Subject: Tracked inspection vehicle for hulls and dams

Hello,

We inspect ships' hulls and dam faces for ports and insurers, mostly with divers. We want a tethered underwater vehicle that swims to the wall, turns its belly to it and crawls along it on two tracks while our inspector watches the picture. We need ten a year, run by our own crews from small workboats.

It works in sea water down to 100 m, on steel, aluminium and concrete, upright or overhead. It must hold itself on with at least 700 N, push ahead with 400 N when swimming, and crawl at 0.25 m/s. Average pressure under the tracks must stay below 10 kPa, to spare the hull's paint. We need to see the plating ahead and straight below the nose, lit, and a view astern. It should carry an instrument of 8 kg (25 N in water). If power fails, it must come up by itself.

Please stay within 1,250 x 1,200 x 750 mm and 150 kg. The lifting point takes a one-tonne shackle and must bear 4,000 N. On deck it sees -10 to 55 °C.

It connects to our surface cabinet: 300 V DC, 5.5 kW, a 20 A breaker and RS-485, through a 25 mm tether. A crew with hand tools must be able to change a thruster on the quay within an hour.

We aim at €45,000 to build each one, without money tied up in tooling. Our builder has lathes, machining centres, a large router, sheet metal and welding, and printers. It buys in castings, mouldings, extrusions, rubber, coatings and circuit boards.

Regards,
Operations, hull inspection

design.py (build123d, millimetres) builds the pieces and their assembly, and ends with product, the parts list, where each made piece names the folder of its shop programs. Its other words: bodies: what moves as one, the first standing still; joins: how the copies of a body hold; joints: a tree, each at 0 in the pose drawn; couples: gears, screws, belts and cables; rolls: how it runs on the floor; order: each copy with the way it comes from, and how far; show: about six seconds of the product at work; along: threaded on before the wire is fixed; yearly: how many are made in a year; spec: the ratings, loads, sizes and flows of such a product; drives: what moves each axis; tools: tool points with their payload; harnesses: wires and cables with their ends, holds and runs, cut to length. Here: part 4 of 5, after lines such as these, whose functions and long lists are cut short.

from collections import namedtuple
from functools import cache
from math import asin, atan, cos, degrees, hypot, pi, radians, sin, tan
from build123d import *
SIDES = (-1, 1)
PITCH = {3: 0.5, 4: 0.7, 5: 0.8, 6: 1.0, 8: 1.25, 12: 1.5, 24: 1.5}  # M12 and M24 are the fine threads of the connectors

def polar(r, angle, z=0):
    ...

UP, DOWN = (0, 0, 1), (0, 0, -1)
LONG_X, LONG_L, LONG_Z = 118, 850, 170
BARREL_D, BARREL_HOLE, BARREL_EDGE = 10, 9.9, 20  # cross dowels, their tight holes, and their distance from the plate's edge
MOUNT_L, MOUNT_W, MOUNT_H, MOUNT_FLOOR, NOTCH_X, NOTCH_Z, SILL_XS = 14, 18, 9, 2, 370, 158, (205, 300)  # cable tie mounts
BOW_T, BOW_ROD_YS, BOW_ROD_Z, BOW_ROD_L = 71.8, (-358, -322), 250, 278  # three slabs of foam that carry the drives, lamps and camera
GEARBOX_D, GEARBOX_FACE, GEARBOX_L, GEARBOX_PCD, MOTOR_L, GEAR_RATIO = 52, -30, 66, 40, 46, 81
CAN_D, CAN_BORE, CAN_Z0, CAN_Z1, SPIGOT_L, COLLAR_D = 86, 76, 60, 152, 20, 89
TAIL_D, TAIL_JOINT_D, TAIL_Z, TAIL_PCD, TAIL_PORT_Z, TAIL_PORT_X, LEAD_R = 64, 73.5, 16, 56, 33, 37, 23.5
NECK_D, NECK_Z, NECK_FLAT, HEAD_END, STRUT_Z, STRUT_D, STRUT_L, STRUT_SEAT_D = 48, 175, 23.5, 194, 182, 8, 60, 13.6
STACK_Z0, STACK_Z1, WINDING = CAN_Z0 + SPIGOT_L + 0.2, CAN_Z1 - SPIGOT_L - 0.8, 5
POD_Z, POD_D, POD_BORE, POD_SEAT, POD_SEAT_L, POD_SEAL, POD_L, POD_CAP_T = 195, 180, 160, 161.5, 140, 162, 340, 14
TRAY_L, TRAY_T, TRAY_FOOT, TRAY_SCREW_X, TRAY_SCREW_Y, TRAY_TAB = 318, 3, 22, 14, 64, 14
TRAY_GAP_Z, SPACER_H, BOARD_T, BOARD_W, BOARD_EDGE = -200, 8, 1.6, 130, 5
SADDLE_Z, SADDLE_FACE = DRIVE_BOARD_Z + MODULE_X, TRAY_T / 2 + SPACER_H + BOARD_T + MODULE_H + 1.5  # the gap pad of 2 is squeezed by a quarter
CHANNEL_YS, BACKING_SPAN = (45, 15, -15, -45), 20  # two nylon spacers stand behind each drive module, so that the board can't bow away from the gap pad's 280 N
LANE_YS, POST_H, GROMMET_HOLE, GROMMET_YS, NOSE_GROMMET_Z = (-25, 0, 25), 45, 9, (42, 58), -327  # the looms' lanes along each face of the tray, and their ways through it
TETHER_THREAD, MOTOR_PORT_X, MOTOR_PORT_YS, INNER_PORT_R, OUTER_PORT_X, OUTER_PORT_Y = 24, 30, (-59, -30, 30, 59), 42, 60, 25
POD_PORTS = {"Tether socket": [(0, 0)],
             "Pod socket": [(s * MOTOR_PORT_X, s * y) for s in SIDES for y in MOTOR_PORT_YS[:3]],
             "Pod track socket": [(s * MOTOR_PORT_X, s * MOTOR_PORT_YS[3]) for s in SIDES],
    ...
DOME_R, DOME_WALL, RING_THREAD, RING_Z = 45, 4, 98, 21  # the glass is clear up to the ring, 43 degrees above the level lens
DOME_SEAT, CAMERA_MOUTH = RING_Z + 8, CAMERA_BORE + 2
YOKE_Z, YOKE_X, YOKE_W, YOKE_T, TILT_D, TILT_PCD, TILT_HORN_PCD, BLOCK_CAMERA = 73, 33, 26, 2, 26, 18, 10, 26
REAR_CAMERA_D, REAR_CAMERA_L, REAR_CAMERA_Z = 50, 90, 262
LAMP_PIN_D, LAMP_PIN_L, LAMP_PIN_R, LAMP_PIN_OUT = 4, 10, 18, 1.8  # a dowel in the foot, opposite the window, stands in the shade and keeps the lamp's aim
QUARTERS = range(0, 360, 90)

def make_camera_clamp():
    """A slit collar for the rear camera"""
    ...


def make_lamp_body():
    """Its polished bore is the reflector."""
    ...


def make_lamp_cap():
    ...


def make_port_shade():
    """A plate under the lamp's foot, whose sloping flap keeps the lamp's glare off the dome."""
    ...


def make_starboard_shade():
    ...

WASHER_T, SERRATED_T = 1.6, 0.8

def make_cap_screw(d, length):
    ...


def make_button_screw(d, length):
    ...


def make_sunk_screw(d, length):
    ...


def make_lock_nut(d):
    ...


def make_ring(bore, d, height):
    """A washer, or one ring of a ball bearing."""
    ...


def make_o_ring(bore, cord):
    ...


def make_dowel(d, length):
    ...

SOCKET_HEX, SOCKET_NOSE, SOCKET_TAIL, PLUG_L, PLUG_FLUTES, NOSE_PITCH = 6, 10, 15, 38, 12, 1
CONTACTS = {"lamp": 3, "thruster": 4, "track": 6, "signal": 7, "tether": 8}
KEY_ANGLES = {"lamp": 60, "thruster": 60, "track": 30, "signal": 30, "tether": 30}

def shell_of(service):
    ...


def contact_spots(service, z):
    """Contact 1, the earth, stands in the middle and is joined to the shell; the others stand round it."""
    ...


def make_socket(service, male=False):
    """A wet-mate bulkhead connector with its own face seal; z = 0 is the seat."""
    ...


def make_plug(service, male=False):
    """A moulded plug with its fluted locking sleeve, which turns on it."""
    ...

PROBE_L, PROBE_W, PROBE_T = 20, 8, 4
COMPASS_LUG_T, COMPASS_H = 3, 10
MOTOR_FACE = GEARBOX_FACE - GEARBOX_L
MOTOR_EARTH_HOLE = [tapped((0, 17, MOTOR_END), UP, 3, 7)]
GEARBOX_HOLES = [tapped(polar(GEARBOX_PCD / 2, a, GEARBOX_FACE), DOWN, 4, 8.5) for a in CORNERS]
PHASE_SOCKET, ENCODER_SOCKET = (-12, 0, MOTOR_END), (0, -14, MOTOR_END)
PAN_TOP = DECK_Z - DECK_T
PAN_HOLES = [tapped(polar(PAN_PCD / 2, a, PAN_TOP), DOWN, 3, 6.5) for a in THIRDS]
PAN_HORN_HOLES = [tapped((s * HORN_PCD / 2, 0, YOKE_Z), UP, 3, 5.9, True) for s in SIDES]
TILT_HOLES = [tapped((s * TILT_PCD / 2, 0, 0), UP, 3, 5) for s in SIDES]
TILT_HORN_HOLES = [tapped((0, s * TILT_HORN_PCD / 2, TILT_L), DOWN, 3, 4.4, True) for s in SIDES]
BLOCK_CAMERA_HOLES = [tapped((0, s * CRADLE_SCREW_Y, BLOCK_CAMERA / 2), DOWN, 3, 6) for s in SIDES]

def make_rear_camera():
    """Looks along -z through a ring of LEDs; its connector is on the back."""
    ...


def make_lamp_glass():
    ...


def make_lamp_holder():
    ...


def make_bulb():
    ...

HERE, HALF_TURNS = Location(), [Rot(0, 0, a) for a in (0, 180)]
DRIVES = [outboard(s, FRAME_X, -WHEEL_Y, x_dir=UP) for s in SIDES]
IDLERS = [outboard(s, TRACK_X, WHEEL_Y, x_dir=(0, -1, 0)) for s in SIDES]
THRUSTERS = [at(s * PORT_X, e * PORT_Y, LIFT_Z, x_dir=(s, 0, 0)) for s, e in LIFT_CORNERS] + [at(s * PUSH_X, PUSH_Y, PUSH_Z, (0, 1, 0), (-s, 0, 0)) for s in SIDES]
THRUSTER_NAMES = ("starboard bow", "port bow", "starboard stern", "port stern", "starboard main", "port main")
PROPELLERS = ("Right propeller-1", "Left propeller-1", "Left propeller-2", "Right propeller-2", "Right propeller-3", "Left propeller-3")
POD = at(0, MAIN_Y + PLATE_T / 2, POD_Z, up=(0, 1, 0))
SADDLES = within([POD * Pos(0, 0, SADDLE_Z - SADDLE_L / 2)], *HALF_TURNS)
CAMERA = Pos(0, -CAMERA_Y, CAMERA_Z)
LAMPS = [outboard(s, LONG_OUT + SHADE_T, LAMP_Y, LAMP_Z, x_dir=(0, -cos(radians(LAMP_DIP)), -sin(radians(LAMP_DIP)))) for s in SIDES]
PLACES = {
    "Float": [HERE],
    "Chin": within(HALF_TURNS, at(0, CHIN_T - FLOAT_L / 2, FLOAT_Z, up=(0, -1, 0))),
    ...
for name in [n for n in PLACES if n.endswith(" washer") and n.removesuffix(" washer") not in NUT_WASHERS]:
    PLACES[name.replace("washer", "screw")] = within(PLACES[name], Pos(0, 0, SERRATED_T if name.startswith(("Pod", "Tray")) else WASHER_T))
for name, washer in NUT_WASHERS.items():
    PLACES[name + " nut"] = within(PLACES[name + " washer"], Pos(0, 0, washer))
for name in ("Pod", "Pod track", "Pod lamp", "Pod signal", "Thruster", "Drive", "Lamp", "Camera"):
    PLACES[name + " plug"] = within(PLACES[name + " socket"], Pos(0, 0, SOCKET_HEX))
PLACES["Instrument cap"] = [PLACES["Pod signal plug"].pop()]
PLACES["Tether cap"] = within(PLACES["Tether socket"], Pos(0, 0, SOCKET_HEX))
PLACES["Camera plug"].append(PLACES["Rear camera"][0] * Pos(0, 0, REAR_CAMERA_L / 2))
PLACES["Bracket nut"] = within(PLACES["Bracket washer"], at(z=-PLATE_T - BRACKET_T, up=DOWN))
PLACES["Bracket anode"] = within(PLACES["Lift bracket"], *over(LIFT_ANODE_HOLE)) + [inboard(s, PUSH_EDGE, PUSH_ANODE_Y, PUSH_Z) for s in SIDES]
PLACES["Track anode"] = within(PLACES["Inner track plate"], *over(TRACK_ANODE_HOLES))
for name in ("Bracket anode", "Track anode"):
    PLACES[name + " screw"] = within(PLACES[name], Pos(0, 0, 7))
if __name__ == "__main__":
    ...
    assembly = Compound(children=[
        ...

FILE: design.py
        *[place * make_camera_clamp() for place in PLACES["Camera clamp"]],  # Camera clamp
        *[place * make_ring(6.4, 12, WASHER_T) for place in PLACES["Hanger washer"]],  # Hanger washer
        *[place * make_cap_screw(6, 50) for place in PLACES["Hanger screw"]],  # Hanger screw
        *[place * make_cap_screw(6, 45) for place in PLACES["Clamp screw"]],  # Clamp screw
        *[place * make_lock_nut(6) for place in PLACES["Clamp nut"]],  # Clamp nut
        *[place * make_rear_camera() for place in PLACES["Rear camera"]],  # Rear camera
        *[place * make_lamp_body() for place in PLACES["Lamp body"]],  # Lamp body
        *[place * make_lamp_cap() for place in PLACES["Lamp cap"]],  # Lamp cap
        *[place * make_lamp_glass() for place in PLACES["Lamp glass"]],  # Lamp glass
        *[place * make_lamp_holder() for place in PLACES["Lamp holder"]],  # Lamp holder
        *[place * make_bulb() for place in PLACES["Bulb"]],  # Bulb
        *[place * make_o_ring(31, 2) for place in PLACES["Lamp O-ring"]],  # Lamp O-ring
        *[place * make_o_ring(36, 3) for place in PLACES["Lamp cushion"]],  # Lamp cushion
        *[place * make_cap_screw(3, 12) for place in PLACES["Holder screw"]],  # Holder screw
        *[place * make_sunk_screw(4, 12) for place in PLACES["Lamp cap screw"]],  # Lamp cap screw
        *[place * make_socket("lamp", male=True) for place in PLACES["Lamp socket"]],  # Lamp socket
        *[place * make_plug("lamp") for place in PLACES["Lamp plug"]],  # Lamp plug
        *[place * make_dowel(LAMP_PIN_D, LAMP_PIN_L) for place in PLACES["Lamp pin"]],  # Lamp pin
        *[place * make_ring(8.4, 16, WASHER_T) for place in PLACES["Lamp washer"]],  # Lamp washer

        *[place * make_cap_screw(8, 35) for place in PLACES["Lamp screw"]],  # Lamp screw
        *[place * make_starboard_shade() for place in PLACES["Starboard shade"]],  # Starboard shade
        *[place * make_port_shade() for place in PLACES["Port shade"]],  # Port shade
        *[place * make_button_screw(6, 20) for place in PLACES["Shade screw"]],  # Shade screw
    ])


# ======== The product
ALUMINIUM, SHEET = "aluminium 6061-T6", "aluminium 5052-H32"
STAINLESS, ACETAL = "stainless steel 316", "acetal (POM)"
RED = "#c8161d paint"
FRAME_GREY, TRACK_GREY = "#2f3135 plastic", "#55565a anodised"
STEEL, DULL, BLACK, BRIGHT = "stainless steel", "dark grey stainless steel", "black anodised", "anodised aluminium"
THRUSTER_MOTOR = "frameless brushless motor 76 x 52, 300 V 700 W"
GEARMOTOR = "brushless motor 300 V 100 W with two-wire digital encoder and planetary gearbox 81:1"
PAN_SERVO, TILT_SERVO = "geared servo actuator 12 V 2 W with 8-way slip ring", "geared micro servo 12 V 1 W"


def made(folder, material, finish):
    return {"folder": folder, "material": material, "finish": finish}


def a4(name):
    return {"bought": name, "material": STAINLESS, "finish": STEEL}


def circlip(name):
    return {**a4("circlip " + name), "material": "stainless spring steel 301", "flexible": True}


def unit(name, material, finish, grams, threads=()):
    return {"bought": name, "material": material, "finish": finish, "grams": grams, "threads": list(threads)}


def thread(male, d, z0, z1, pitch=None):
    return {"male": male, "d": d, "pitch": pitch or PITCH[d], "from": [0, 0, z0], "to": [0, 0, z1]}


def female(holes):
    return [{"male": False, "d": h.tap, "pitch": PITCH[h.tap], "from": h.at, "to": Vector(h.at) + Vector(h.along) * h.tap_depth} for h in holes]


def barrel_nut(length):
    return {**a4(f"barrel nut M6, 10 x {length}"), "threads": [thread(False, 6, -BARREL_D / 2, BARREL_D / 2)]}


def socket(service, male=False, rating="600 V 5 A", grams=30, tails="potted leads"):
    size, kind = shell_of(service).thread, "shrouded male pins" if male else "female contacts"
    return unit(f"keyed wet-mate bulkhead connector M{size}, {CONTACTS[service]} {kind}, key at {KEY_ANGLES[service]} degrees, {rating}, leading earth on its shell, with O-ring and {tails}", STAINLESS, STEEL, grams,
                [thread(True, size, 0, -SOCKET_TAIL), thread(True, size, SOCKET_HEX, SOCKET_HEX + SOCKET_NOSE, NOSE_PITCH)])


def plug(service, male=False):
    kind = "male pins" if male else "female contacts"
    return unit(f"keyed wet-mate cable plug with locking sleeve, {CONTACTS[service]} {kind}, key at {KEY_ANGLES[service]} degrees, 600 V 5 A", ACETAL, "black plastic", 14, [thread(False, 12, 0, SOCKET_NOSE, NOSE_PITCH)])


SERRATED = a4("serrated lock washer DIN 6798 A 4.3")  # bites through the anodising, and so earths tube, front cap and tray
BUTTON_ANODE = unit("zinc disc anode 30 x 13", "zinc", "zinc", 45)  # on a bare spot; bare threads bond it to its thruster or track
TIE_MOUNT = unit("saddle tie mount 18 x 14, screw fixed", "PA6", "black plastic", 1.5)
PIECES = {
    "Front cross plate": made("front_cross_plate", "PP", FRAME_GREY),
    "Rear cross plate": made("rear_cross_plate", "PP", FRAME_GREY),
    "End cross plate": made("end_cross_plate", "PP", FRAME_GREY),
    "Outrigger": made("outrigger", "PP", FRAME_GREY),
    "Long plate": made("long_plate", "PP", FRAME_GREY),
    "Camera shelf": made("camera_shelf", "PP", FRAME_GREY),
    "Front barrel nut": barrel_nut(20),
    "Rear barrel nut": barrel_nut(20),
    "End barrel nut": barrel_nut(20),
    "Outrigger barrel nut": barrel_nut(20),
    "Long barrel nut": barrel_nut(20),
    "Shelf barrel nut": barrel_nut(20),
    "Clamp barrel nut": barrel_nut(20),
    "Lap washer": a4("ISO7089 M6"),
    "Lap screw": a4("ISO4762 M6x70"),
    "Keel washer": a4("ISO7089 M6"),
    "Keel screw": a4("ISO4762 M6x90"),
    "Shelf washer": a4("ISO7089 M6"),
    "Shelf screw": a4("ISO4762 M6x50"),
    "Tie mount": TIE_MOUNT,
    "Mount screw": a4("TAPPING 3.5x16"),
    "Lower float": made("lower_float", "foam", "dark grey paint"),
    "Block washer": a4("mudguard washer 6.4 x 30"),
    "Block screw": a4("ISO4762 M6x130"),
    "Block nut": a4("ISO7040 M6"),
    "Bow float": made("bow_float", "foam", "dark grey paint"),
    "Bow rod": a4(f"ROD M6x{BOW_ROD_L}"),
    "Rod washer": a4("ISO7089 M6"),
    "Rod nut": a4("ISO7040 M6"),
    "Trim weight": made("trim_weight", STAINLESS, STEEL),
    "Stack washer": a4("ISO7089 M6"),
    "Stack screw": a4("ISO4762 M6x70"),
    "Weight washer": a4("ISO7089 M6"),
    "Weight screw": a4("ISO4762 M6x45"),
    "Weight nut": a4("ISO7040 M6"),
    "Float": made("float", "foam", RED),
    "Chin": made("chin", "foam", RED),
    "Bumper": unit("D fender strip 40 x 22, cut to length", "rubber EPDM", "#3a3f45 rubber", 1350),
    "Bumper screw": a4("TAPPING 4.8x32"),
    "Float sleeve": made("float_sleeve", "PVC", "black plastic"),
    "Float washer": a4("ISO7089 M8"),
    "Float screw": a4("ISO7380 M8x80"),
    "Float rail": made("float_rail", STAINLESS, STEEL),
    "Rail screw": a4("ISO10642 M6x35"),
    "Deck insert": made("deck_insert", STAINLESS, STEEL),
    "Deck cover": made("deck_cover", ACETAL, "dark grey plastic"),
    "Deck ring": made("deck_ring", STAINLESS, STEEL),
    "Deck screw": a4("ISO4762 M5x16"),
    "Bail strap": made("bail_strap", STAINLESS, DULL),
    "Bail gusset": made("bail_gusset", STAINLESS, DULL),
    "Bail sole": made("bail_sole", STAINLESS, DULL),
    "Anchor block": made("anchor_block", STAINLESS, DULL),
    "Bail spreader": made("bail_spreader", STAINLESS, DULL),
    "Anchor pin": a4("ISO2338 8x60"),
    "Anchor screw": a4("ISO10642 M6x20"),
    "Eye screw": a4("ISO4762 M6x25"),
    "Eye washer": a4("ISO7089 M6"),
    "Eye nut": a4("ISO7040 M6"),
    "Bail screw": a4("ISO10642 M6x50"),
    "Inner track plate": made("inner_track_plate", ALUMINIUM, TRACK_GREY),
    "Outer track plate": made("outer_track_plate", ALUMINIUM, TRACK_GREY),
    "Track anode": BUTTON_ANODE,
    "Track anode screw": a4("ISO4762 M5x16"),
    "Track washer": a4("ISO7089 M6"),
    "Track screw": a4("ISO4762 M6x45"),
    "Track pin": made("track_pin", STAINLESS, STEEL),
    "Pin screw": a4("ISO7380 M6x20"),
    "Side washer": a4("ISO7089 M6"),
    "Side screw": a4("ISO4762 M6x25"),
    "Roller": made("roller", ACETAL, "black plastic"),
    "Wear strip": made("wear_strip", "HDPE", "black plastic"),
    "Drive wheel": made("drive_wheel", ALUMINIUM, BLACK),
    "Wheel key": a4("parallel key DIN 6885 A 5x5x25"),
    "Wheel circlip": circlip("DIN 471 14x1"),
    "Idler": made("idler", ALUMINIUM, BLACK),
    "Idler bush": made("idler_bush", ACETAL, "black plastic"),
    "Idler axle": made("idler_axle", STAINLESS, STEEL),
    "Tension screw": a4("ISO4762 M6x35"),
    "Belt": unit("endless toothed belt HTD 1932-14M-85, polyurethane, with notched guide rib 10 x 10", "TPU", "#2b2d30 rubber", 1650),
    "Outer bush": made("outer_bush", ACETAL, "black plastic"),
    "Bush screw": a4("ISO7380 M5x25"),
    "Drive head": made("drive_head", STAINLESS, STEEL),
    "Drive can": made("drive_can", STAINLESS, STEEL),
    "Drive cap": made("drive_cap", STAINLESS, STEEL),
    "Drive shaft": made("drive_shaft", STAINLESS, STEEL),
    "Gearbox": unit(GEARMOTOR, "steel C45", "steel", 400, female(GEARBOX_HOLES)),
    "Gearbox carrier": unit(GEARMOTOR, "steel C45", "steel", 370),
    "Track motor": unit(GEARMOTOR, "steel C45", "black paint", 380, female(MOTOR_EARTH_HOLE)),
    "Track rotor": unit(GEARMOTOR, "steel C45", "steel", 130),
    "Drive bearing inner": {"bought": "BEARING 6003"},
    "Drive bearing outer": {"bought": "BEARING 6003"},
    "Bearing spacer": made("bearing_spacer", ALUMINIUM, "aluminium"),
    "Drive shaft circlip": circlip("DIN 471 17x1"),
    "Drive seal": unit("PTFE-lipped rotary shaft seal 17x30x7 with dust lip, 25 bar", "rubber NBR", "black rubber", 6),
    "Drive head O-ring": {"bought": "ORING 49x2", "material": "rubber NBR"},
    "Drive cap O-ring": {"bought": "ORING 56x1.5", "material": "rubber NBR"},
    "Gearbox screw": a4("ISO4762 M4x12"),
    "Flange screw": a4("ISO4762 M4x12"),
    "Drive screw": a4("ISO7380 M4x20"),
    "Cap set screw": a4("ISO4026 M4x5"),
    "Drive socket": socket("track", male=True),
    "Drive plug": plug("track"),
    "Thruster can": made("thruster_can", STAINLESS, STEEL),
    "Thruster tail": made("thruster_tail", ALUMINIUM, "dark grey anodised"),
    "Thruster head": made("thruster_head", ALUMINIUM, BLACK),
    "Tail cover": made("tail_cover", ACETAL, "dark grey plastic"),
    "Thruster shaft": made("thruster_shaft", STAINLESS, STEEL),
    "Lift duct": made("lift_duct", ACETAL, "white plastic"),
    "Main duct": made("main_duct", ACETAL, "white plastic"),
    "Right propeller": made("right_propeller", "PA12", "black plastic"),
    "Left propeller": made("left_propeller", "PA12", "black plastic"),
    "Stator": unit(THRUSTER_MOTOR, "electrical steel M270-35A", "copper", 1100),
    "Rotor": unit(THRUSTER_MOTOR, "steel C45", "steel", 420),
    "Bladder": unit("rolling diaphragm 44 x 36, stroke 16", "rubber NBR", "black rubber", 4),
    "Piston": made("piston", ACETAL, "black plastic"),
    "Piston spring": made("piston_spring", STAINLESS, STEEL),
    "Face seal": unit("rubber-bellows mechanical seal for a 12 shaft, carbon face, 12 bar", "rubber FKM", "black rubber", 10),
    "Seal seat": unit("mechanical seal seat EN 12756 12 x 23 x 6, in its rubber cup", "ceramic", "white", 5),
    "Stator pin": a4("ISO2338 2x6"),
    "Bleed screw": unit("sealing screw M5x8, O-ring under its head", STAINLESS, STEEL, 2, [thread(True, 5, 0, -8)]),
    "Thrust bearing inner": unit("double-row angular-contact ball bearing 3001", "bearing steel 100Cr6", "steel", 10),
    "Thrust bearing outer": unit("double-row angular-contact ball bearing 3001", "bearing steel 100Cr6", "steel", 25),
    "Tail bearing inner": {"bought": "BEARING 6900"},
    "Tail bearing outer": {"bought": "BEARING 6900"},
    "Bearing retainer": made("bearing_retainer", ALUMINIUM, "aluminium"),
    "Retainer screw": a4("ISO10642 M3x10"),
    "Shaft circlip": circlip("DIN 471 12x1"),
    "Shaft seal": unit("rotary shaft seal 12x22x7", "rubber FKM", "black rubber", 4),  # keeps sand off the face seal; grease fills the room between them
    "Tail O-ring": {"bought": "ORING 70x2.5", "material": "rubber NBR"},
    "Head O-ring": {"bought": "ORING 72x2.5", "material": "rubber NBR"},
    "Can screw": a4("ISO10642 M4x12"),
    "Cover screw": a4("ISO4762 M3x25"),
    "Drive pin": a4("ISO2338 4x24"),
    "Propeller sleeve": made("propeller_sleeve", STAINLESS, STEEL),
    "Propeller washer": a4("mudguard washer 8.4 x 24"),
    "Propeller nut": a4("ISO7040 M8"),
    "Strut": unit("shoulder screw ISO 7379 8 x 60, M6", STAINLESS, STEEL, 31, [thread(True, 6, -STRUT_L, -STRUT_L - 11)]),
    "Fill valve": unit("banjo oil fill nipple M6 with bonded seals", STAINLESS, STEEL, 20, [thread(True, 6, 0, -9)]),
    "Thruster socket": socket("thruster", male=True, tails="solder cups"),
    "Thruster plug": plug("thruster"),
    "Earth screw": a4("ISO4762 M3x6"),
    "Pad screw": a4("ISO4762 M6x16"),
    "Lift bracket": made("lift_bracket", STAINLESS, STEEL),
    "Bracket washer": a4("ISO7089 M6"),
    "Bracket screw": a4("ISO4762 M6x35"),
    "Bracket nut": a4("ISO7040 M6"),
    "Push bracket": made("push_bracket", STAINLESS, STEEL),
    "Push screw": a4("ISO4762 M6x35"),
    "Push washer": a4("mudguard washer 6.4 x 20"),
    "Push nut": a4("ISO7040 M6"),
    "Bracket anode": BUTTON_ANODE,
    "Bracket anode screw": a4("ISO4762 M5x12"),
    "Pod tube": made("pod_tube", ALUMINIUM, BLACK),
    "Pod rear cap": made("pod_rear_cap", ALUMINIUM, BLACK),
    "Pod front cap": made("pod_front_cap", ALUMINIUM, BLACK),
    "Pod O-ring": {"bought": "ORING 157x3", "material": "rubber NBR"},
    "Pod cap washer": SERRATED,
    "Pod cap screw": a4("ISO4762 M4x25"),
    "Pod screw": a4("ISO4762 M5x45"),
    "Pod washer": a4("ISO7089 M5"),
    "Pod nut": a4("ISO7040 M5"),
    "Pod socket": socket("thruster"),
    "Pod plug": plug("thruster", male=True),
    "Pod track socket": socket("track"),
    "Pod track plug": plug("track", male=True),
    "Pod lamp socket": socket("lamp"),
    "Pod lamp plug": plug("lamp", male=True),
    "Pod signal socket": socket("signal"),
    "Pod signal plug": plug("signal", male=True),
    "Instrument cap": unit("blanking cap for an M12 wet-mate connector", ACETAL, "red plastic", 6, [thread(False, 12, 0, SOCKET_NOSE, NOSE_PITCH)]),
    "Relief valve": unit("pressure relief valve M12, 0.3 bar, with vacuum test port and O-ring", STAINLESS, STEEL, 28, [thread(True, 12, 0, -SOCKET_TAIL)]),
    "Leak probe": unit("self-adhesive leak probe 20 x 8", "PVC", "blue plastic", 1),
    "Tether socket": socket("tether", male=True, rating="three of 2.4 mm for 600 V 25 A and five of 1.2 mm for signals", grams=130),
    "Tether cap": unit("blanking cap for the tether connector", ACETAL, "red plastic", 15, [thread(False, TETHER_THREAD, 0, SOCKET_NOSE, NOSE_PITCH)]),
    "Depth sensor": unit("piezoresistive pressure sensor 0-16 bar, 5 V, M12 with seal", STAINLESS, STEEL, 40, [thread(True, 12, 0, -SOCKET_TAIL)]),
    "Water switch": unit("sea-water switch M12 with seal, conductive, 20 bar, 5 V, output high when wet", STAINLESS, STEEL, 28, [thread(True, 12, 0, -SOCKET_TAIL)]),
    "Anode": unit("zinc disc anode 50 x 15", "zinc", "zinc", 175),
    "Anode screw": a4("ISO4762 M5x16"),
    "Tray": made("tray", SHEET, "aluminium"),
    "Tray washer": SERRATED,
    "Tray screw": a4("ISO4762 M4x10"),
    "Pod earth washer": SERRATED,
    "Pod earth screw": a4("ISO4762 M4x8"),
    "Heat saddle": made("heat_saddle", ALUMINIUM, "aluminium"),
    "Gap pad": unit("self-adhesive thermal gap pad 117 x 35 x 2, 3 W/mK", "silicone", "grey rubber", 24),
    "Saddle screw": a4("ISO4762 M4x25"),
    "Stud spacer": unit("hexagon spacer M3 x 8, male-female", "brass C360", "nickel", 2, [thread(True, 3, 0, -6), thread(False, 3, SPACER_H, 2)]),
    "Plain spacer": unit("hexagon spacer M3 x 8, female-female", "brass C360", "nickel", 1.5, [thread(False, 3, SPACER_H, 0)]),
    "Backing stud spacer": unit("nylon hexagon spacer M3 x 8, male-female", "PA6", "white plastic", 0.3, [thread(True, 3, 0, -6), thread(False, 3, SPACER_H, 2)]),
    "Backing spacer": unit("nylon hexagon spacer M3 x 8, female-female", "PA6", "white plastic", 0.2, [thread(False, 3, SPACER_H, 0)]),
    "Stud post": unit("hexagon spacer M3 x 45, male-female", "brass C360", "nickel", 9, [thread(True, 3, 0, -6), thread(False, 3, POST_H, 2)]),
    "Plain post": unit("hexagon spacer M3 x 45, female-female", "brass C360", "nickel", 8, [thread(False, 3, POST_H, 0)]),
    "Loom mount": TIE_MOUNT,
    "Loom mount screw": a4("ISO7380 M3x8"),
    "Grommet": unit("quick-fit rubber grommet, bore 5, for a hole of 9 in a 3 mm panel", "rubber EPDM", "black rubber", 0.5),
    "Attitude unit": unit("cased 9-axis attitude and heading sensor with lead, I2C, 5 V", "ABS", "blue plastic", 8),
    "Attitude screw": a4("ISO4762 M3x6"),
    "Drive board": made("drive_board", "FR4", "green"),
    "Control board": made("control_board", "FR4", "green"),
    "Power board": made("power_board", "FR4", "green"),
    "Board screw": a4("ISO4762 M3x6"),
    "Camera can": made("camera_can", ALUMINIUM, BLACK),
    "Camera cap": made("camera_cap", ALUMINIUM, BLACK),
    "Dome ring": made("dome_ring", ACETAL, "black plastic"),
    "Dome": unit("optical dome port 90, long skirt, flanged", "acrylic", "clear", 120),
    "Pan deck": made("pan_deck", SHEET, "aluminium"),
    "Yoke": made("yoke", SHEET, "aluminium"),
    "Cradle": made("cradle", "PA12", "black plastic"),
    "Pan servo": unit(PAN_SERVO, ALUMINIUM, BLACK, 110, female(PAN_HOLES)),
    "Pan output": unit(PAN_SERVO, ALUMINIUM, BRIGHT, 22, female(PAN_HORN_HOLES)),
    "Tilt servo": unit(TILT_SERVO, ALUMINIUM, BLACK, 18, female(TILT_HOLES)),
    "Tilt output": unit(TILT_SERVO, ALUMINIUM, BRIGHT, 3, female(TILT_HORN_HOLES)),
    "Zoom camera": unit("colour zoom camera module with LED ring, 12 V 4 W", ALUMINIUM, BLACK, 45, female(BLOCK_CAMERA_HOLES)),
    "Pan deck screw": a4("ISO4762 M3x8"),
    "Pan screw": a4("ISO4762 M3x8"),
    "Yoke screw": a4("ISO7380 M3x6"),
    "Tilt screw": a4("ISO7380 M3x6"),
    "Cradle screw": a4("ISO10642 M3x6"),
    "Zoom screw": a4("ISO7380 M3x8"),
    "Camera cap O-ring": {"bought": "ORING 86x2.5", "material": "rubber NBR"},
    "Dome O-ring": {"bought": "ORING 89x2", "material": "rubber NBR"},
    "Camera can screw": a4("ISO10642 M4x12"),
    "Camera socket": socket("signal", male=True),
    "Camera plug": plug("signal"),
    "Camera washer": a4("ISO7089 M6"),
    "Camera screw": a4("ISO4762 M6x35"),
    "Camera clamp": made("camera_clamp", "PP", FRAME_GREY),
    "Hanger washer": a4("ISO7089 M6"),
    "Hanger screw": a4("ISO4762 M6x50"),
    "Clamp screw": a4("ISO4762 M6x45"),
    "Clamp nut": a4("ISO7040 M6"),
    "Rear camera": unit("underwater monochrome camera with LED ring, 12 V 3 W", ALUMINIUM, BLACK, 320, [thread(True, 12, REAR_CAMERA_L / 2, REAR_CAMERA_L / 2 + SOCKET_NOSE, NOSE_PITCH)]),
    "Lamp body": made("lamp_body", STAINLESS, STEEL),
    "Lamp cap": made("lamp_cap", STAINLESS, STEEL),
    "Lamp glass": unit("borosilicate well glass 40 x 121, bore ground to 34 H9", "glass", "clear", 100),
    "Lamp holder": unit("ceramic lamp holder GX6.35 with screw terminals", "ceramic", "white", 12),
    "Bulb": unit("halogen bulb GX6.35 230 V 150 W", "glass", "clear", 6),
    "Lamp O-ring": {"bought": "ORING 31x2", "material": "rubber FKM"},
    "Lamp cushion": {"bought": "ORING 36x3", "material": "rubber FKM"},
    "Holder screw": a4("ISO4762 M3x12"),
    "Lamp cap screw": a4("ISO10642 M4x12"),
    "Lamp socket": socket("lamp", male=True),
    "Lamp plug": plug("lamp"),
    "Lamp pin": a4("ISO2338 4x10"),
    "Lamp washer": a4("ISO7089 M8"),
    "Lamp screw": a4("ISO4762 M8x35"),
    "Starboard shade": made("starboard_shade", STAINLESS, STEEL),
    "Port shade": made("port_shade", STAINLESS, STEEL),
    "Shade screw": a4("ISO7380 M6x20"),
}
PIECES["Camera can"]["threads"] = [thread(True, RING_THREAD, DOME_SEAT, DOME_SEAT + 8, 1)]
PIECES["Dome ring"]["threads"] = [thread(False, RING_THREAD, DOME_SEAT + 10.5, DOME_SEAT - 1, 1)]


def copies(piece, share=0, shares=1):
    """The names of a piece's copies, or of one of their equal shares."""
    each = len(PLACES[piece]) // shares
    return [f"{piece}-{k + 1}" for k in range(share * each, (share + 1) * each)]


def place_of(copy):
    piece, _, number = copy.rpartition("-")
    return PLACES[piece][int(number) - 1]


def point(place, *p):
    return [round(v, 2) for v in (place * Pos(*(p or (0, 0, 0)))).position]


def way(place, direction=UP):
    return [round(v, 6) + 0.0 for v in (place * Pos(direction)).position - place.position]


def put(names, direction=UP, travel=40):
    """Steps that bring copies in, each along a direction of its own frame."""
    steps = {}
    for name in copies(names) if isinstance(names, str) else names:
        steps.setdefault(tuple(way(place_of(name), direction)), []).append(name)
    return [{"put": group, "from": list(side), "travel": travel} for side, group in steps.items()]


def bolted(joint, travel, *share):
    return put(copies(joint + " washer", *share), UP, 10) + put(copies(joint + " screw", *share), UP, travel)


def built(name, steps, direction, travel):
    """A group that is built aside and then brought in."""
    return [{"group": name, "steps": steps}, {"put": ["@" + name], "from": list(direction), "travel": travel}]


def plate_steps(plate, nuts, *share):
    return put(copies(plate, *share)) + put(copies(nuts + " barrel nut", *share), SIDEWAYS, 25)


SIDEWAYS = (1, 0, 0)


def thruster_steps(k):
    def one(*pieces):
        return [c for piece in pieces for c in copies(piece, k, 6)]

    name, back = THRUSTER_NAMES[k], way(THRUSTERS[k], DOWN)
    shaft = [*put(one("Thruster shaft")), *put(one("Thrust bearing inner", "Thrust bearing outer"), UP, 100), *put(one("Shaft circlip"), UP, 90),
             *put(one("Bearing retainer"), DOWN, 85), *put(one("Rotor"), DOWN, 70), *put(one("Tail bearing inner", "Tail bearing outer"), DOWN, 15), *put(one("Face seal"), UP, 90)]
    propeller = put(one("Propeller sleeve")) + put([PROPELLERS[k]], UP, 30)
    can = [*put(one("Thruster tail")), *put(one("Tail O-ring"), UP, 15), *put(one("Thruster socket")), *put(one("Fill valve")), *put(one("Earth screw"), UP, 70),
           *put(one("Stator pin"), UP, 10), *put(one("Thruster can"), UP, 30), *put(one("Can screw")[:3], UP, 15), *put(one("Stator"), UP, 85)]
    return [*put(one("Thruster head")), *put(one("Head O-ring"), DOWN, 15), *put(one("Seal seat"), DOWN, 50), *built(name + " shaft", shaft, back, 110),
            *put(one("Retainer screw"), UP, 85), *put(one("Shaft seal"), UP, 55),
            *built(name + " can", can, back, 95), *put(one("Can screw")[3:], UP, 15), *put(one("Bladder"), DOWN, 15), *put(one("Piston"), DOWN, 15),
            *put(one("Piston spring"), DOWN, 15), *put(one("Tail cover"), DOWN, 20), *put(one("Cover screw"), UP, 30), *put(one("Bleed screw"), UP, 12),
            *put(one("Drive pin"), UP, 25), *built(name + " propeller", propeller, way(THRUSTERS[k]), 45), *put(one("Propeller washer"), UP, 20), *put(one("Propeller nut"), UP, 20),
            *put([(copies("Lift duct") + copies("Main duct"))[k]], UP, 70), *put(one("Strut"), UP, 80)]


def drive_steps(k):
    def one(piece):
        return copies(piece, k, 2)

    name, back = TRACK_NAMES[k], way(DRIVES[k], DOWN)
    bearings = [step for pair in zip(one("Drive bearing inner"), one("Drive bearing outer")) for step in put(pair, UP, 120)]
    shaft = put(one("Drive shaft")) + bearings + put(one("Drive shaft circlip"), UP, 100)
    gearmotor = one("Gearbox") + one("Gearbox carrier") + one("Track motor") + one("Track rotor")
    can = [*put(one("Drive can")), *put(gearmotor, DOWN, 130), *put(one("Gearbox screw"), UP, 30), *put([f"Earth screw-{k + 7}"]),
           *put(one("Drive cap O-ring"), DOWN, 10)]
    return [*put(one("Drive head")), *put(one("Drive head O-ring"), DOWN, 10), *built(name + " shaft", shaft, back, 140), *put(one("Bearing spacer"), DOWN, 35),
            *[step for seal in one("Drive seal") for step in put([seal], UP, 90)], *built(name + " can", can, back, 30), *put(one("Flange screw"), UP, 20),
            *built(name + " cap", put(one("Drive cap")) + put(one("Drive socket")), back, 25), *put(one("Cap set screw"), UP, 10)]


def track_steps(k):
    """The belt's rib can't pass over the teeth, so the belt is laid round the loose wheels and rollers, and they all go on together."""
    def one(piece):
        return copies(piece, k, 2)

    name, out = TRACK_NAMES[k], way(DRIVES[k])
    strips = copies("Wear strip")[k::2]
    inner = [*put(one("Inner track plate")), *built(name + " drive", drive_steps(k), way(DRIVES[k], DOWN), 120), *put(one("Drive screw"), UP, 25),
             *put(one("Track pin"), UP, 10), *put(one("Pin screw"), UP, 25), *put(one("Track anode"), UP, 10), *put(one("Track anode screw"), UP, 25)]
    wheels = [*put(one("Drive wheel")), *built(name + " idler", put(one("Idler")) + put(one("Idler bush")), out, 10), {"put": one("Belt"), "in_place": "wound"},
              {"put": one("Roller"), "path": [[0, 0, 20], [100 * out[0], 0, 0]]}]
    outer = put(one("Outer track plate")) + put(one("Outer bush"), DOWN, 10) + put(one("Bush screw"), UP, 30)
    return [*built(name + " inner plate", inner, out, 200), *bolted("Track", 50, k, 2), {"put": strips[:1], "from": out, "travel": 110},
            *put(one("Wheel key"), UP, 10), *put(one("Idler axle"), UP, 20), *built(name + " wheels", wheels, out, 115),
            {"put": strips[1:], "from": out, "travel": 30}, *put(one("Wheel circlip"), UP, 45),
            *built(name + " outer plate", outer, out, 30), *bolted("Side", 30, k, 2)]


def lamp_steps(k):
    def one(piece):
        return copies(piece, k, 2)

    return [*put(one("Lamp cap")), *put(one("Lamp socket")), *put(one("Lamp O-ring"), DOWN, 10), *put(one("Lamp holder"), DOWN, 10), *put(one("Holder screw"), UP, 15),
            *put(one("Bulb"), DOWN, 10), *put(one("Lamp glass"), DOWN, 80),
            *built(f"lamp body {k + 1}", put(one("Lamp body")) + put(one("Lamp pin"), UP, 12) + put(one("Lamp cushion"), UP, 140), way(LAMPS[k], DOWN), 140),
            *put(one("Lamp cap screw"), UP, 15)]


TRACK_NAMES = ("starboard track", "port track")
CAMERA_STEPS = [
    *put("Camera cap"), *put("Camera socket"), *put("Camera cap O-ring", DOWN, 10),
    *built("pan unit", put("Pan deck") + put(["Pan servo-1", "Pan output-1"], DOWN, 10) + put("Pan screw", UP, 10), DOWN, 10), *put("Pan deck screw", UP, 10),
    *put("Yoke", DOWN, 10), *put("Yoke screw", UP, 10),
    *built("tilt unit", [*put(["Tilt servo-1", "Tilt output-1"]), *put("Cradle", (-1, 0, 0), 10), *put("Cradle screw", UP, 10), *put("Zoom camera", DOWN, 30),
                         *put("Zoom screw", UP, 10)], (-1, 0, 0), 10), *put("Tilt screw", UP, 10),
    *put("Camera can", DOWN, 170), *put("Camera can screw", UP, 15), *put("Dome O-ring", DOWN, 65), *put("Dome", DOWN, 70), *put("Dome ring", DOWN, 90)]
POD_STEPS = [
    *put("Pod rear cap"), *[step for port in POD_PORTS for step in put(port)], *put(["Pod O-ring-1"], DOWN, 20), *put(["Pod O-ring-2"], DOWN, 20),
    *bolted("Pod earth", 30), *put("Tray", DOWN, 25), *bolted("Tray", 15), *put("Grommet", UP, 10), *put("Leak probe", UP, 10), *put("Attitude unit", UP, 10), *put("Attitude screw", UP, 10),
    *[step for spacer in ("Stud spacer", "Plain spacer", "Backing stud spacer", "Backing spacer", "Stud post", "Plain post") for step in put(spacer, UP, 10)], *put("Drive board", UP, 10),
    *put("Control board", UP, 10), *put("Power board", UP, 10), *put("Board screw", UP, 10),
    *[step for k in (0, 1) for step in built(f"saddle {k + 1}", put(copies("Heat saddle", k, 2)) + put(copies("Gap pad", k, 2), (-1, 0, 0)), way(SADDLES[k], SIDEWAYS), 40)],
    *put("Saddle screw", UP, 60), *put("Loom mount", UP, 5), *put("Loom mount screw", UP, 20), *put("Pod tube", DOWN, POD_L), *bolted("Pod cap", 30, 0, 2),
    *built("front cap", [*put("Pod front cap"), *put(["Pod O-ring-3"], DOWN, 20), *put(["Pod O-ring-4"], DOWN, 20), *put("Anode"), *put("Anode screw")], (0, -1, 0), 25),
    *bolted("Pod cap", 30, 1, 2)]
BAIL_LEGS = [built(f"bail leg {k + 1}", [*put(copies("Bail strap", k, 2)), *put(copies("Bail sole", k, 2), SIDEWAYS, 10), *put(copies("Bail gusset", k, 2), (0, 1, 0), 20)],
                   way(HALF_TURNS[k], SIDEWAYS), 20) for k in (0, 1)]
BAIL_STEPS = [
    *put(["Anchor block-1"]), *put("Anchor pin", UP, 20), *put(["Anchor block-2"], DOWN, 20), *BAIL_LEGS[0], *put("Bail spreader", DOWN, 10), *BAIL_LEGS[1],
    *put("Anchor screw", UP, 25), *put("Eye screw", UP, 30), *put("Eye washer", UP, 15), *put("Eye nut", UP, 15)]
FLOAT_STEPS = [
    *put("Float"), *put("Chin", (0, -1, 0), 10), *put("Float sleeve", UP, 90), *put("Deck insert", UP, 30), *put("Deck cover", UP, 10), *put("Deck ring", UP, 10),
    *put("Deck screw", UP, 20), *put("Bumper", SIDEWAYS, 420), *put("Bumper screw", UP, 50)]
REAR_CAMERA_STEPS = [*plate_steps("Camera clamp", "Clamp"), *put("Rear camera", UP, 60), *put("Clamp screw", UP, 50), *put("Clamp nut", UP, 15)]
ORDER = [
    *plate_steps("Front cross plate", "Front"),
    *[step for k in (0, 1) for step in built(f"long plate {k + 1}", plate_steps("Long plate", "Long", k, 2), UP, 190)], *bolted("Lap", 85, 0, 2),
    *[step for slab in copies("Bow float") for step in put([slab], (0, 1, 0), 210)], *put("Bow rod", UP, BOW_ROD_L), *put("Rod washer", UP, 15), *put("Rod nut", UP, 15),
    *[step for weight in copies("Trim weight") for step in put([weight], UP, 10)], *bolted("Stack", 85), *bolted("Weight", 60), *put("Weight nut", UP, 15),
    *put(["Lower float-1"], DOWN, 10), *put(["Lower float-2"], UP, 10), *bolted("Block", 135), *put("Block nut", UP, 15),
    *built("rear plate", plate_steps("Rear cross plate", "Rear"), DOWN, 190), *bolted("Lap", 85, 1, 2),
    *built("end plate", plate_steps("End cross plate", "End"), DOWN, 60),
    *[step for k in (0, 1) for step in built(f"outrigger {k + 1}", plate_steps("Outrigger", "Outrigger", k, 2), DOWN, 30)], *bolted("Keel", 95),
    *put("Tie mount", UP, 5), *put("Mount screw", UP, 25), *put("Lift bracket", (0, 1, 0), 10), *bolted("Bracket", 40), *put("Bracket nut", UP, 15),
    *[step for k in range(4) for step in built(THRUSTER_NAMES[k] + " thruster", thruster_steps(k), way(THRUSTERS[k], (-1, 0, 0)), 25) + put(copies("Pad screw", k, 6), UP, 20)],
    *[step for k in (4, 5) for step in built(THRUSTER_NAMES[k] + " thruster", [*thruster_steps(k), {"put": [f"Push bracket-{k - 3}"], "from": way(THRUSTERS[k], SIDEWAYS), "travel": 10},
                                                                               *put(copies("Pad screw", k, 6), UP, 20)], way(THRUSTERS[k], (-1, 0, 0)), 60)],
    *put("Push screw", UP, 38), *put("Push washer", UP, 12), *put("Push nut", UP, 12), *put("Bracket anode", UP, 10), *put("Bracket anode screw", UP, 20),
    *track_steps(0), *track_steps(1), *put("Tension screw", UP, 90),
    *built("pod", POD_STEPS, (0, 1, 0), 680), *put("Pod screw", UP, 50),
    *[{"put": [copy], "path": [[0, -15, 0], [0, 0, z]]} for piece in ("Pod washer", "Pod nut") for copy, z in zip(copies(piece), (-90, -90, 110, 110))],
    *built("bow shelf", [*plate_steps("Camera shelf", "Shelf", 0, 2), *built("camera", CAMERA_STEPS, DOWN, 10), *bolted("Camera", 35)], (0, -1, 0), 70), *bolted("Shelf", 55, 0, 2),
    *built("stern shelf", [*plate_steps("Camera shelf", "Shelf", 1, 2), *built("rear camera", REAR_CAMERA_STEPS, DOWN, 10), *bolted("Hanger", 55)], (0, 1, 0), 70), *bolted("Shelf", 55, 1, 2),
    *put("Starboard shade", (-1, 0, 0), 10), *put("Port shade", SIDEWAYS, 10), *put("Shade screw", UP, 25),
    *[step for k in (0, 1) for step in built(f"lamp {k + 1}", lamp_steps(k), way(LAMPS[k]), 110)], *bolted("Lamp", 40),
    *built("bail", BAIL_STEPS, UP, 30), *put("Bail screw", UP, 55),
    *put([c for piece in ("Instrument cap", "Pod plug", "Pod track plug", "Pod lamp plug", "Pod signal plug") for c in copies(piece)], UP, 15),
    *put("Tether cap", UP, 15), *put("Thruster plug", UP, 15), *put("Drive plug", UP, 15), *put("Lamp plug", UP, 15), *put("Camera plug", UP, 15),
    *put("Float rail", UP, 15), *put("Rail screw"), *built("float", FLOAT_STEPS, UP, 380), *bolted("Float", 90)]


def pairs(a, b, how):
    """Joins each copy of a to the copy of b that it belongs to."""
    first, second = copies(a), copies(b)
    return [[name, second[k * len(second) // len(first)], how] for k, name in enumerate(first)]


# Machine screws without a lock nut, but for those that earth or bond a part, are set with medium threadlocker, which isn't listed as a join
JOINS = [
    *[join for piece in ("Chin", "Float sleeve", "Deck insert", "Bumper") for join in pairs(piece, "Float", "glue")],
    *pairs("Bail gusset", "Bail strap", "weld"), *pairs("Bail sole", "Bail strap", "weld"), *pairs("Bail gusset", "Bail sole", "weld"),  # TIG fillets
    *[join for a, b in (("Front", "Front cross plate"), ("Rear", "Rear cross plate"), ("End", "End cross plate"), ("Outrigger", "Outrigger"), ("Long", "Long plate"),
                        ("Shelf", "Camera shelf"), ("Clamp", "Camera clamp")) for join in pairs(a + " barrel nut", b, "press")],
    *pairs("Stator", "Thruster can", "glue"), *pairs("Rotor", "Thruster shaft", "glue"),  # retaining compound, as frameless motors are fitted
    *[[propeller, sleeve, "glue"] for propeller, sleeve in zip(PROPELLERS, copies("Propeller sleeve"))],  # epoxy
    *[join for a, b in (("Thrust bearing inner", "Thruster shaft"), ("Tail bearing inner", "Thruster shaft"), ("Face seal", "Thruster shaft"), ("Seal seat", "Thruster head"),
                        ("Shaft seal", "Thruster head"), ("Drive pin", "Thruster shaft"), ("Drive bearing inner", "Drive shaft"), ("Drive seal", "Drive head"),
                        ("Idler bush", "Idler"), ("Lamp pin", "Lamp body")) for join in pairs(a, b, "press")],
    *pairs("Gap pad", "Heat saddle", "glue"), *pairs("Leak probe", "Tray", "glue"),  # by their own adhesive faces
    *pairs("Bulb", "Lamp holder", "press"),  # the holder's spring contacts grip the pins
    ["Rear camera-1", "Camera clamp-1", "clamp"]]

BODIES, JOINTS, COUPLES, MOTORS = {"frame": ["Front cross plate-1"]}, [], [], []


def hinge(name, moving, place, axis, on="frame", **more):
    BODIES[name] = moving
    JOINTS.append({"name": name, "type": "hinge", "on": on, "moves": name, "at": point(place), "axis": list(axis), **more})


for k, name in enumerate(TRACK_NAMES):
    n = k + 1
    hinge(name, [c for piece in ("Drive wheel", "Drive shaft", "Wheel key", "Wheel circlip", "Drive shaft circlip", "Drive bearing inner", "Gearbox carrier")
                 for c in copies(piece, k, 2)], PLACES["Drive wheel"][k], SIDEWAYS)
    hinge(name + " rotor", [f"Track rotor-{n}"], DRIVES[k] * Pos(0, 0, MOTOR_FACE), SIDEWAYS)
    hinge(name + " idler", [f"Idler-{n}", *copies("Idler bush", k, 2)], IDLERS[k], SIDEWAYS)
    COUPLES.append({"follows": name + " rotor", "drive": name, "ratio": GEAR_RATIO, "between": [f"Track rotor-{n}", f"Gearbox carrier-{n}"], "unit": True})
    COUPLES.append({"follows": name + " idler", "drive": name, "between": [f"Idler-{n}", f"Drive wheel-{n}"], "belt": f"Belt-{n}"})
    for i, roller in enumerate(copies("Roller", k, 2), 1):
        hinge(f"{name} roller {i}", [roller], place_of(roller), SIDEWAYS)
        COUPLES.append({"follows": f"{name} roller {i}", "drive": name, "between": [roller, f"Drive wheel-{n}"], "belt": f"Belt-{n}"})
    # 100 W at 3270 rpm, 81:1 at 72%: 17 N m at 40 rpm, which is 238 N and 0.30 m/s at the belt
    MOTORS.append({"joint": name, "by": [f"Track motor-{n}", f"Track rotor-{n}"], "rated": 17, "peak": 36, "speed": 242})
for k, name in enumerate(THRUSTER_NAMES):
    hinge(name, [PROPELLERS[k], *[f"{piece}-{k + 1}" for piece in ("Thruster shaft", "Rotor", "Thrust bearing inner", "Tail bearing inner", "Shaft circlip", "Drive pin",
                                                                     "Face seal", "Propeller sleeve", "Propeller washer", "Propeller nut")]], THRUSTERS[k] * Pos(0, 0, CAN_Z1), way(THRUSTERS[k]))
    # At 2400 rpm the ducted propeller, of pitch 0.68 diameters, takes 2.7 N m and pushes with 265 N
    MOTORS.append({"joint": name, "by": [f"Stator-{k + 1}", f"Rotor-{k + 1}"], "rated": 2.8, "peak": 5, "speed": 14400})
hinge("camera pan", ["Yoke-1", "Pan output-1", "Tilt servo-1", *copies("Yoke screw"), *copies("Tilt screw")], CAMERA * Pos(0, 0, YOKE_Z), UP, range=[-170, 170])
hinge("camera tilt", ["Zoom camera-1", "Cradle-1", "Tilt output-1", *copies("Cradle screw"), *copies("Zoom screw")], CAMERA, SIDEWAYS, "camera pan", range=[-10, 100])
MOTORS.append({"joint": "camera pan", "by": ["Pan servo-1", "Pan output-1"], "rated": 0.3, "peak": 0.6, "speed": 90})
MOTORS.append({"joint": "camera tilt", "by": ["Tilt servo-1", "Tilt output-1"], "rated": 0.1, "peak": 0.2, "speed": 90})

# ======== Wiring
# Supply: 300 V DC at the isolated surface cabinet, and 286 V at the vehicle when 100 m of tether carry 18 A, through the tether socket to the power board. At full thrust six thrusters of 680 W and two tracks
#   of 100 W, at 85%, take 5030 W, the lamps 320 W and the rest 35 W: 18 A at 300 V. The cabinet has the 20 A breaker, the precharge resistor and the emergency stop,
#   and its insulation monitor watches the earth core, which has a screw of its own in the pod's rear cap.
#   In every connector pin 1 is joined to the shell, and in every lead it carries the earth core and the screen.
# 300 V bus: 8.4 A to each drive board, fused at 10 A. Each has 440 uF and four fused drive modules, which limit their motor's heating and stop braking at 370 V:
#   three thrusters (2.4 A a phase, sensorless) and one track (0.5 A, with a two-wire digital encoder).
#   Each lamp has a fuse, a relay in its plus lead and a step-down regulator that holds 0.64 A, cold or hot.
#   A gate lets the relays close only while the water switch, which stands above the lamps, is wet, whatever the processor asks.
# 12 V, 1.8 A, isolated, for what lies outside the pod, with a fuse for each: camera head, rear camera, instrument. They have an RS-485 bus of their own.
# 12 V, 0.85 A, isolated, for the control board and the drives' logic.
# 5 V, 0.17 A, from the control board: processor, attitude unit, water switch, balanced video driver, and the depth sensor, which a 16-bit converter reads to 8 mm.
#   It holds the vehicle's total at 18 A, from the supply currents that the drives report and 1.2 A for lamps and electronics.
#   Its watchdog drops EN and LAMPS when the link fails. Each RS-485 bus has a fail-safe receiver and idles at 0.25 V or more; the pairs that leave the pod are clamped.
HARNESSES = []
COLOURS = ("red", "black", "white", "blue", "orange", "violet", "brown", "grey")
EARTH = [("PE", "AWG20", 0)]


def end(copy, by, spot, out, **more):
    place = place_of(copy)
    return {"on": copy, "by": by, "at": point(place, spot), "out": way(place, out), "row": way(place, (0, 1, 0)), **more}


def contacts(copy, service, numbers, by="lead"):
    """Some contacts of a bulkhead connector, on its dry side."""
    spots = {n: Vector(contact_spots(service, -SOCKET_TAIL)[n - 1]) for n in numbers}
    return end(copy, by, sum(spots.values(), Vector()) / len(spots), DOWN, pins={str(n): point(place_of(copy), spot) for n, spot in spots.items()})


def lug(screw, size, out):
    return {"on": screw, "by": f"ring M{size}", "at": point(place_of(screw)), "out": out, "row": way(place_of(screw))}


def header(board, ref, **more):
    return {"board": board, "ref": ref, "keyed": "numbered sleeve", **more}


def coloured(wires):
    """A wire is (net, size, amps); this adds its colour."""
    colours = iter(COLOURS)
    return [(*wire, "green-yellow" if wire[0] == "PE" else next(colours)) for wire in wires]


def loom(name, after, first, second, wires, *led, cover=None, screened=0, holds=None):
    """Wires inside a housing, pin by pin; screened is the diameter of the cable of twisted pairs that they make."""
    rows = list(zip(*[e.get("pins", [str(k + 1) for k in range(len(wires))]) for e in (first, second)], coloured(wires)))
    harness = {"name": name, "after": after, "ends": {"a": first, "b": second}, "runs": [{"via": ["a", *led, "b"], **({"cover": cover} if cover else {})}]}
    if holds:
        harness["holds"] = holds
    if screened:
        harness["cables"] = [{"kind": f"{len(wires)}x0.14 screened twisted-pair PTFE cable 600 V", "d": screened, "from": "a", "to": "b",
                              "cores": [[net, a, b, colour, amps] for a, b, (net, _, amps, colour) in rows]}]
    else:
        harness["wires"] = [[net, f"a.{a}", f"b.{b}", f"{size} {colour} PTFE 600 V", amps] for a, b, (net, size, amps, colour) in rows]
    HARNESSES.append(harness)


def tied(mount, bundle, aside=0):
    """A tie round a bundle of this diameter, on a saddle mount."""
    return {"tie": mount, "at": point(place_of(mount), 0, aside, MOUNT_H + bundle / 2), "along": way(place_of(mount), SIDEWAYS)}

def through(grommet):
    return {"grommet": {"by": grommet, "at": point(place_of(grommet)), "along": way(place_of(grommet))}}


def pod_loom(name, first, board, ref, *rest, **more):
    """A connector's potted leads; their housing goes on when the connector is screwed in."""
    loom("Pod " + name, WIRED, first, header(board, ref, fitted_in_place=True), *rest, **more)


def long_loom(name, first, board, ref, wires, lane, bundle, tails, aside=0, cover=None):
    """Runs on to a front board, tied down on the heat saddle and on a post; without a cover it is a screened cable."""
    holds = {hold: tied(mount, bundle, aside) for hold, mount in zip(("saddle", "post"), copies("Loom mount")[lane::2 * len(LANE_YS)])}
    pod_loom(name, first, board, ref, wires, tails[0], "saddle", SADDLE_Z - TRAY_GAP_Z + 1, "post", tails[1], holds=holds, cover=cover, screened=0 if cover else bundle)


def signals(*nets, size="AWG26"):
    return [(net, size, 0.6 if "12V" in net or net == "GND" else 0.02) for net in nets]


def phases(channel):
    return [(f"{p}{channel}", *(("AWG24", 0.5) if channel == 4 else ("AWG20", 2.4))) for p in "UVW"]


def lamp_wires(n):
    return [(f"LAMP{n}{pole}", "AWG22", 0.65) for pole in "PN"]


def in_pod(s, x, y, z):
    """A point over one face of the tray; y is as on that face's boards."""
    return point(POD, s * x, -s * y, z)


def sensor_lead(copy):
    return end(copy, "lead", (0, 0, -SOCKET_TAIL), DOWN, pitch=1.2)


WET_WIRES, COMPASS_WIRES = signals("+5V", "GND", "WET"), signals("+5V", "SDA", "GND", "SCL")
ENCODER_WIRES, DEPTH_WIRES, LEAK_WIRES = signals("ENCP", "ENCN"), signals("+5V", "GND", "DEPTH"), signals("LEAK", "GND")
CAMERA_WIRES, REAR_WIRES = signals("CAM12V", "GND", "VID1", "GND", "AUXA", "AUXB"), signals("REAR12V", "GND", "VID2", "GND")
INSTRUMENT_WIRES, TELEMETRY_WIRES = signals("TOOL12V", "GND", "AUXA", "AUXB"), signals("TELA", "TELB", "GND", "VIDP", "VIDN")
TETHER_WIRES, BUS_WIRES = [(net, "AWG12", 18) for net in ("+300V", "0V")], [[(f"FEED{n}>+300V", "AWG16", 8.4), ("0V", "AWG16", 8.4)] for n in (1, 2)]
LINK_WIRES, BOARD_LINK_WIRES = signals("+12V", "GND", "BUSA", "BUSB", "EN"), signals("+12V", "GND", "DIM1", "LAMPS", "DIM2", "GND", "AUX12V")
PHASE_PINS, ENCODER_PINS, LAMP_PINS, CAMERA_PINS, REAR_PINS, INSTRUMENT_PINS = (2, 3, 4), (5, 6), (2, 3), range(2, 8), range(2, 6), (2, 3, 6, 7)
LINK_Y, BUS_Y, LAMP_HEADER_Y, LOW_SIDE_Y = -46, GROMMET_YS[0], 22, -GROMMET_YS[1]  # where the headers stand across the boards
WIRED, CONTROL, POWER = "Loom mount screw-12", "Control board-1", "Power board-1"
for k, s in enumerate(SIDES):
    side, board = ("starboard", "port")[k], f"Drive board-{k + 1}"
    for i, y in enumerate(CHANNEL_YS[:3]):
        n = 2 * i + k
        pod_loom(f"{side} motor {i + 1}", contacts(f"Pod socket-{3 * k + i + 1}", "thruster", PHASE_PINS), board, f"J{i + 2}", phases(i + 1), 105, in_pod(s, 46, y, -62), cover="braid")
        loom(f"Thruster {THRUSTER_NAMES[n]}", f"Stator-{n + 1}", contacts(f"Thruster socket-{n + 1}", "thruster", PHASE_PINS, "solder"),
             end(f"Stator-{n + 1}", "lead", (-LEAD_R, 0, STACK_Z0 - WINDING), DOWN, pitch=1.8), phases(i + 1), 90, point(THRUSTERS[n], -14, 0, 40))
        loom(f"Thruster {THRUSTER_NAMES[n]} earth", f"Earth screw-{n + 1}", contacts(f"Thruster socket-{n + 1}", "thruster", [1], "solder"),
             lug(f"Earth screw-{n + 1}", 3, way(THRUSTERS[n], (0, -1, 0))), EARTH, 60)
    port, y = f"Pod track socket-{k + 1}", CHANNEL_YS[3]
    pod_loom(f"{side} track", contacts(port, "track", PHASE_PINS), board, "J5", phases(4), 105, in_pod(s, 46, y, -62), cover="braid")
    pod_loom(f"{side} encoder", contacts(port, "track", ENCODER_PINS), board, "J7", ENCODER_WIRES, 105, in_pod(s, 40, LOW_SIDE_Y, -66), screened=2.2)
    port, motor, closed = f"Drive socket-{k + 1}", f"Track motor-{k + 1}", f"Flange screw-{6 * k + 1}"
    loom(f"Drive {side}", closed, contacts(port, "track", PHASE_PINS), end(motor, "Micro-Fit 3", PHASE_SOCKET, DOWN), phases(4), 90)
    loom(f"Drive {side} encoder", closed, contacts(port, "track", ENCODER_PINS), end(motor, "JST GH 2", ENCODER_SOCKET, DOWN), ENCODER_WIRES, 90,
         point(DRIVES[k], -10, 10, -170), point(DRIVES[k], -12, -10, -168), cover="twisted")
    loom(f"Drive {side} earth", closed, contacts(port, "track", [1]), lug(f"Earth screw-{k + 7}", 3, way(DRIVES[k], (0.6, -0.8, 0))), EARTH, 90)
    loom(f"Lamp {side}", f"Lamp O-ring-{k + 1}", contacts(f"Lamp socket-{k + 1}", "lamp", LAMP_PINS), end(f"Lamp holder-{k + 1}", "screw", (0, 0, 124), UP, pitch=6),
         lamp_wires(k + 1), 45, *[point(LAMPS[k], polar(5, a, z)) for a, z in zip(QUARTERS, (140, 138, 135, 133))])
    long_loom(f"{side} lamp", contacts(f"Pod lamp socket-{k + 1}", "lamp", LAMP_PINS), POWER, f"J{k + 4}", lamp_wires(k + 1), 3 + 2 * k, 3, (120, 60), cover="braid")
long_loom("tether", contacts("Tether socket-1", "tether", (2, 3)), POWER, "J1", TETHER_WIRES, 4, 6, (130, 55), cover="twisted")  # so that its 18 A leave the compass alone
loom("Pod earth", WIRED, contacts("Tether socket-1", "tether", [1]), lug("Pod earth screw-1", 4, [0, 0, -1]), [("PE", "AWG12", 0)], 80)
long_loom("water switch", sensor_lead("Water switch-1"), CONTROL, "J11", WET_WIRES, 0, 2.4, (135, 70), -3, "braid")
long_loom("rear camera", contacts("Pod signal socket-2", "signal", REAR_PINS), CONTROL, "J5", REAR_WIRES, 0, 3, (120, 68), 3)
long_loom("instrument", contacts("Pod signal socket-3", "signal", INSTRUMENT_PINS), CONTROL, "J9", INSTRUMENT_WIRES, 1, 3, (145, 70), -3)
long_loom("camera", contacts("Pod signal socket-1", "signal", CAMERA_PINS), CONTROL, "J4", CAMERA_WIRES, 1, 3.4, (120, 64), 3)
long_loom("telemetry", contacts("Tether socket-1", "tether", range(4, 9)), CONTROL, "J10", TELEMETRY_WIRES, 2, 3.2, (135, 64), -3)
long_loom("depth", sensor_lead("Depth sensor-1"), CONTROL, "J6", DEPTH_WIRES, 2, 2.4, (120, 65), 3, "braid")
loom("Attitude unit", WIRED, end("Attitude unit-1", "lead", (0, 0, COMPASS_H), UP, pitch=1.2), header(CONTROL, "J12"), COMPASS_WIRES, 50, cover="twisted")
loom("Leak probe", WIRED, end("Leak probe-1", "lead", (-PROBE_L / 2, 0, PROBE_T / 2), (-1, 0, 0), pitch=1.2), header(CONTROL, "J8"), LEAK_WIRES, 85, in_pod(-1, 32, 62, TRAY_GAP_Z - 28))
loom("Port bus", WIRED, header(POWER, "J2"), header("Drive board-2", "J1"), BUS_WIRES[1], 75, in_pod(1, 52, BUS_Y, TRAY_GAP_Z), cover="braid")
loom("Starboard bus", WIRED, header(POWER, "J3"), header("Drive board-1", "J1", fitted_in_place=True), BUS_WIRES[0],
     75, in_pod(1, 48, -BUS_Y, TRAY_GAP_Z - 11), "grommet", 75, in_pod(-1, 48, BUS_Y, TRAY_GAP_Z + 11), cover="braid", holds=through("Grommet-1"))
loom("Starboard link", WIRED, header(CONTROL, "J2"), header("Drive board-1", "J6"), LINK_WIRES, 85, in_pod(-1, 40, LINK_Y, TRAY_GAP_Z), cover="braid")
loom("Port link", WIRED, header(CONTROL, "J3"), header("Drive board-2", "J6", fitted_in_place=True), LINK_WIRES,
     65, in_pod(-1, 36, 52, TRAY_GAP_Z - 11), "grommet", 75, in_pod(1, 38, LOW_SIDE_Y, TRAY_GAP_Z + 17), cover="braid", holds=through("Grommet-2"))
loom("Board link", WIRED, header(POWER, "J6"), header(CONTROL, "J1", fitted_in_place=True), BOARD_LINK_WIRES,
     65, in_pod(1, 38, 0, -TRAY_L - 2), "grommet", 65, in_pod(-1, 38, 0, -TRAY_L - 2), cover="braid", holds=through("Grommet-3"))
loom("Camera head", "Camera cap O-ring-1", contacts("Camera socket-1", "signal", CAMERA_PINS), end("Pan servo-1", "JST GH 6", (0, 0, PAN_TOP), UP), CAMERA_WIRES, 90)
loom("Tilt servo", "Tilt screw-1", end("Pan output-1", "lead", (2.5, 0, YOKE_Z), DOWN, pitch=0.9), end("Tilt servo-1", "JST SH 4", (TILT_D / 2, 0, 8), SIDEWAYS),
     signals("CAM12V", "GND", "AUXA", "AUXB", size="AWG30"), 70)
loom("Zoom camera", "Tilt screw-1", end("Pan output-1", "lead", (-2.5, 0, YOKE_Z), DOWN, pitch=0.9), end("Zoom camera-1", "JST SH 6", (-BLOCK_CAMERA / 2, 0, 0), (-1, 0, 0)),
     [(net, "AWG30", amps) for net, _, amps in CAMERA_WIRES], 95, point(CAMERA, -31, 0, 20))


def moulded(plug):
    return {"on": plug, "by": "mould", "at": point(place_of(plug), 0, 0, PLUG_L), "out": way(place_of(plug)), "keyed": "by its pins and key; like plugs by a numbered sleeve"}


# Every lead is screened. A track's is a hybrid servo cable: the encoder's pair lies under a screen of its own, apart from the phases
WET_CABLES = {"lamp": ("3x0.5 screened", 5.6), "track": ("4x0.25 + 2x0.25 separately screened twisted-pair, overall screened hybrid servo", 7),
              "camera": ("7x0.25 screened twisted-pair", 6.4), "rear camera": ("5x0.25 screened twisted-pair", 5.6),
              **dict.fromkeys(("bow", "stern", "main"), ("4x0.5 screened motor", 6.2))}


def wet_cable(name, wires):
    """The earth and the screens are on pin 1, and the other cores follow it."""
    build, d = WET_CABLES[name]
    return {"kind": build + " PUR underwater cable 600 V", "d": d, "from": "pod " + name, "to": name,
            "cores": [[net, str(pin), str(pin), colour, amps] for pin, (net, _, amps, colour) in enumerate(coloured(EARTH + wires), 1)]}


def wet_harness(name, leads, holds, runs):
    """Cables in open water, with a moulded plug at each end, and tied together between the mounts; a lead is (pod plug, far plug, wires)."""
    ends = {key: moulded(plug) for lead, (near, far, _) in leads.items() for key, plug in (("pod " + lead, near), (lead, far))}
    HARNESSES.append({"name": name, "after": "Camera plug-2", "ends": ends, "holds": holds, "cables": [wet_cable(lead, row[2]) for lead, row in leads.items()],
                      "runs": [{"via": run, "cover": "ties"} if isinstance(run, list) and run[0] in holds and run[-1] in holds else run for run in runs]})


POD_TAILS = ((200, 180, 175, 180, 275, 175), (180, 175, 180, 200, 155))  # from each plug on the pod to the long plate's window
BUNDLES = ((19, 17, 17, 16, 14), (17, 15, 15, 14, 13))  # the bundle's diameter at each mount
for k, s in enumerate(SIDES):
    leads = {name: (f"Pod plug-{3 * k + i + 1}", f"Thruster plug-{2 * i + k + 1}", phases(i + 1)) for i, name in enumerate(("bow", "stern", "main"))}
    leads["track"] = f"Pod track plug-{k + 1}", f"Drive plug-{k + 1}", phases(4) + ENCODER_WIRES
    leads["lamp"] = f"Pod lamp plug-{k + 1}", f"Lamp plug-{k + 1}", lamp_wires(k + 1)
    leads |= {"camera": ("Pod signal plug-1", "Camera plug-1", CAMERA_WIRES)} if s < 0 else {}
    holds = dict(zip(("sill", "quarter", "aft", "waist", "fore"), map(tied, copies("Tie mount")[k::2], BUNDLES[k])))
    holds["window"] = {"at": [s * LONG_X, 310, 220], "along": [s, 0, 0]}
    under_tether = {"lamp": [[0, 275, 150]]} if s < 0 else {}
    runs = [*[["pod " + lead, length, *under_tether.get(lead, []), "window"] for lead, length in zip(leads, POD_TAILS[k])], ["window", 95, "sill"], ["sill", 97, "quarter"],
            ["sill", 268, [s * 300, 312, 207], [s * 376, 268, 190], "stern"], ["quarter", 250, [s * 350, 272, 208], [s * 388, 215, 170], "aft"], ["aft", 195, [s * 320, 45, 205], "main"], ["aft", 242, "waist"],
            ["waist", 155, "bow"], ["waist", 180, "fore"], ["fore", 160, "lamp"], ["fore", 255, [s * 360, -338, 185], [s * 275, -328, 205], "track"],
            *[["fore", 405, [s * 350, -355, 190], [s * 200, -420, 262], "camera"]] * (s < 0)]
    wet_harness(("Starboard", "Port")[k] + " leads", leads, holds, runs)
wet_harness("Rear camera lead", {"rear camera": ("Pod signal plug-2", "Camera plug-2", REAR_WIRES)}, {}, [["pod rear camera", 195, "rear camera"]])


def spin(names, turns):
    """Propellers of both hands, all pushing the same way."""
    return {name: 360 * turns * (1 if PROPELLERS[THRUSTER_NAMES.index(name)].startswith("Left") else -1) for name in names}


LIFTING, PUSHING = THRUSTER_NAMES[:4], THRUSTER_NAMES[4:]
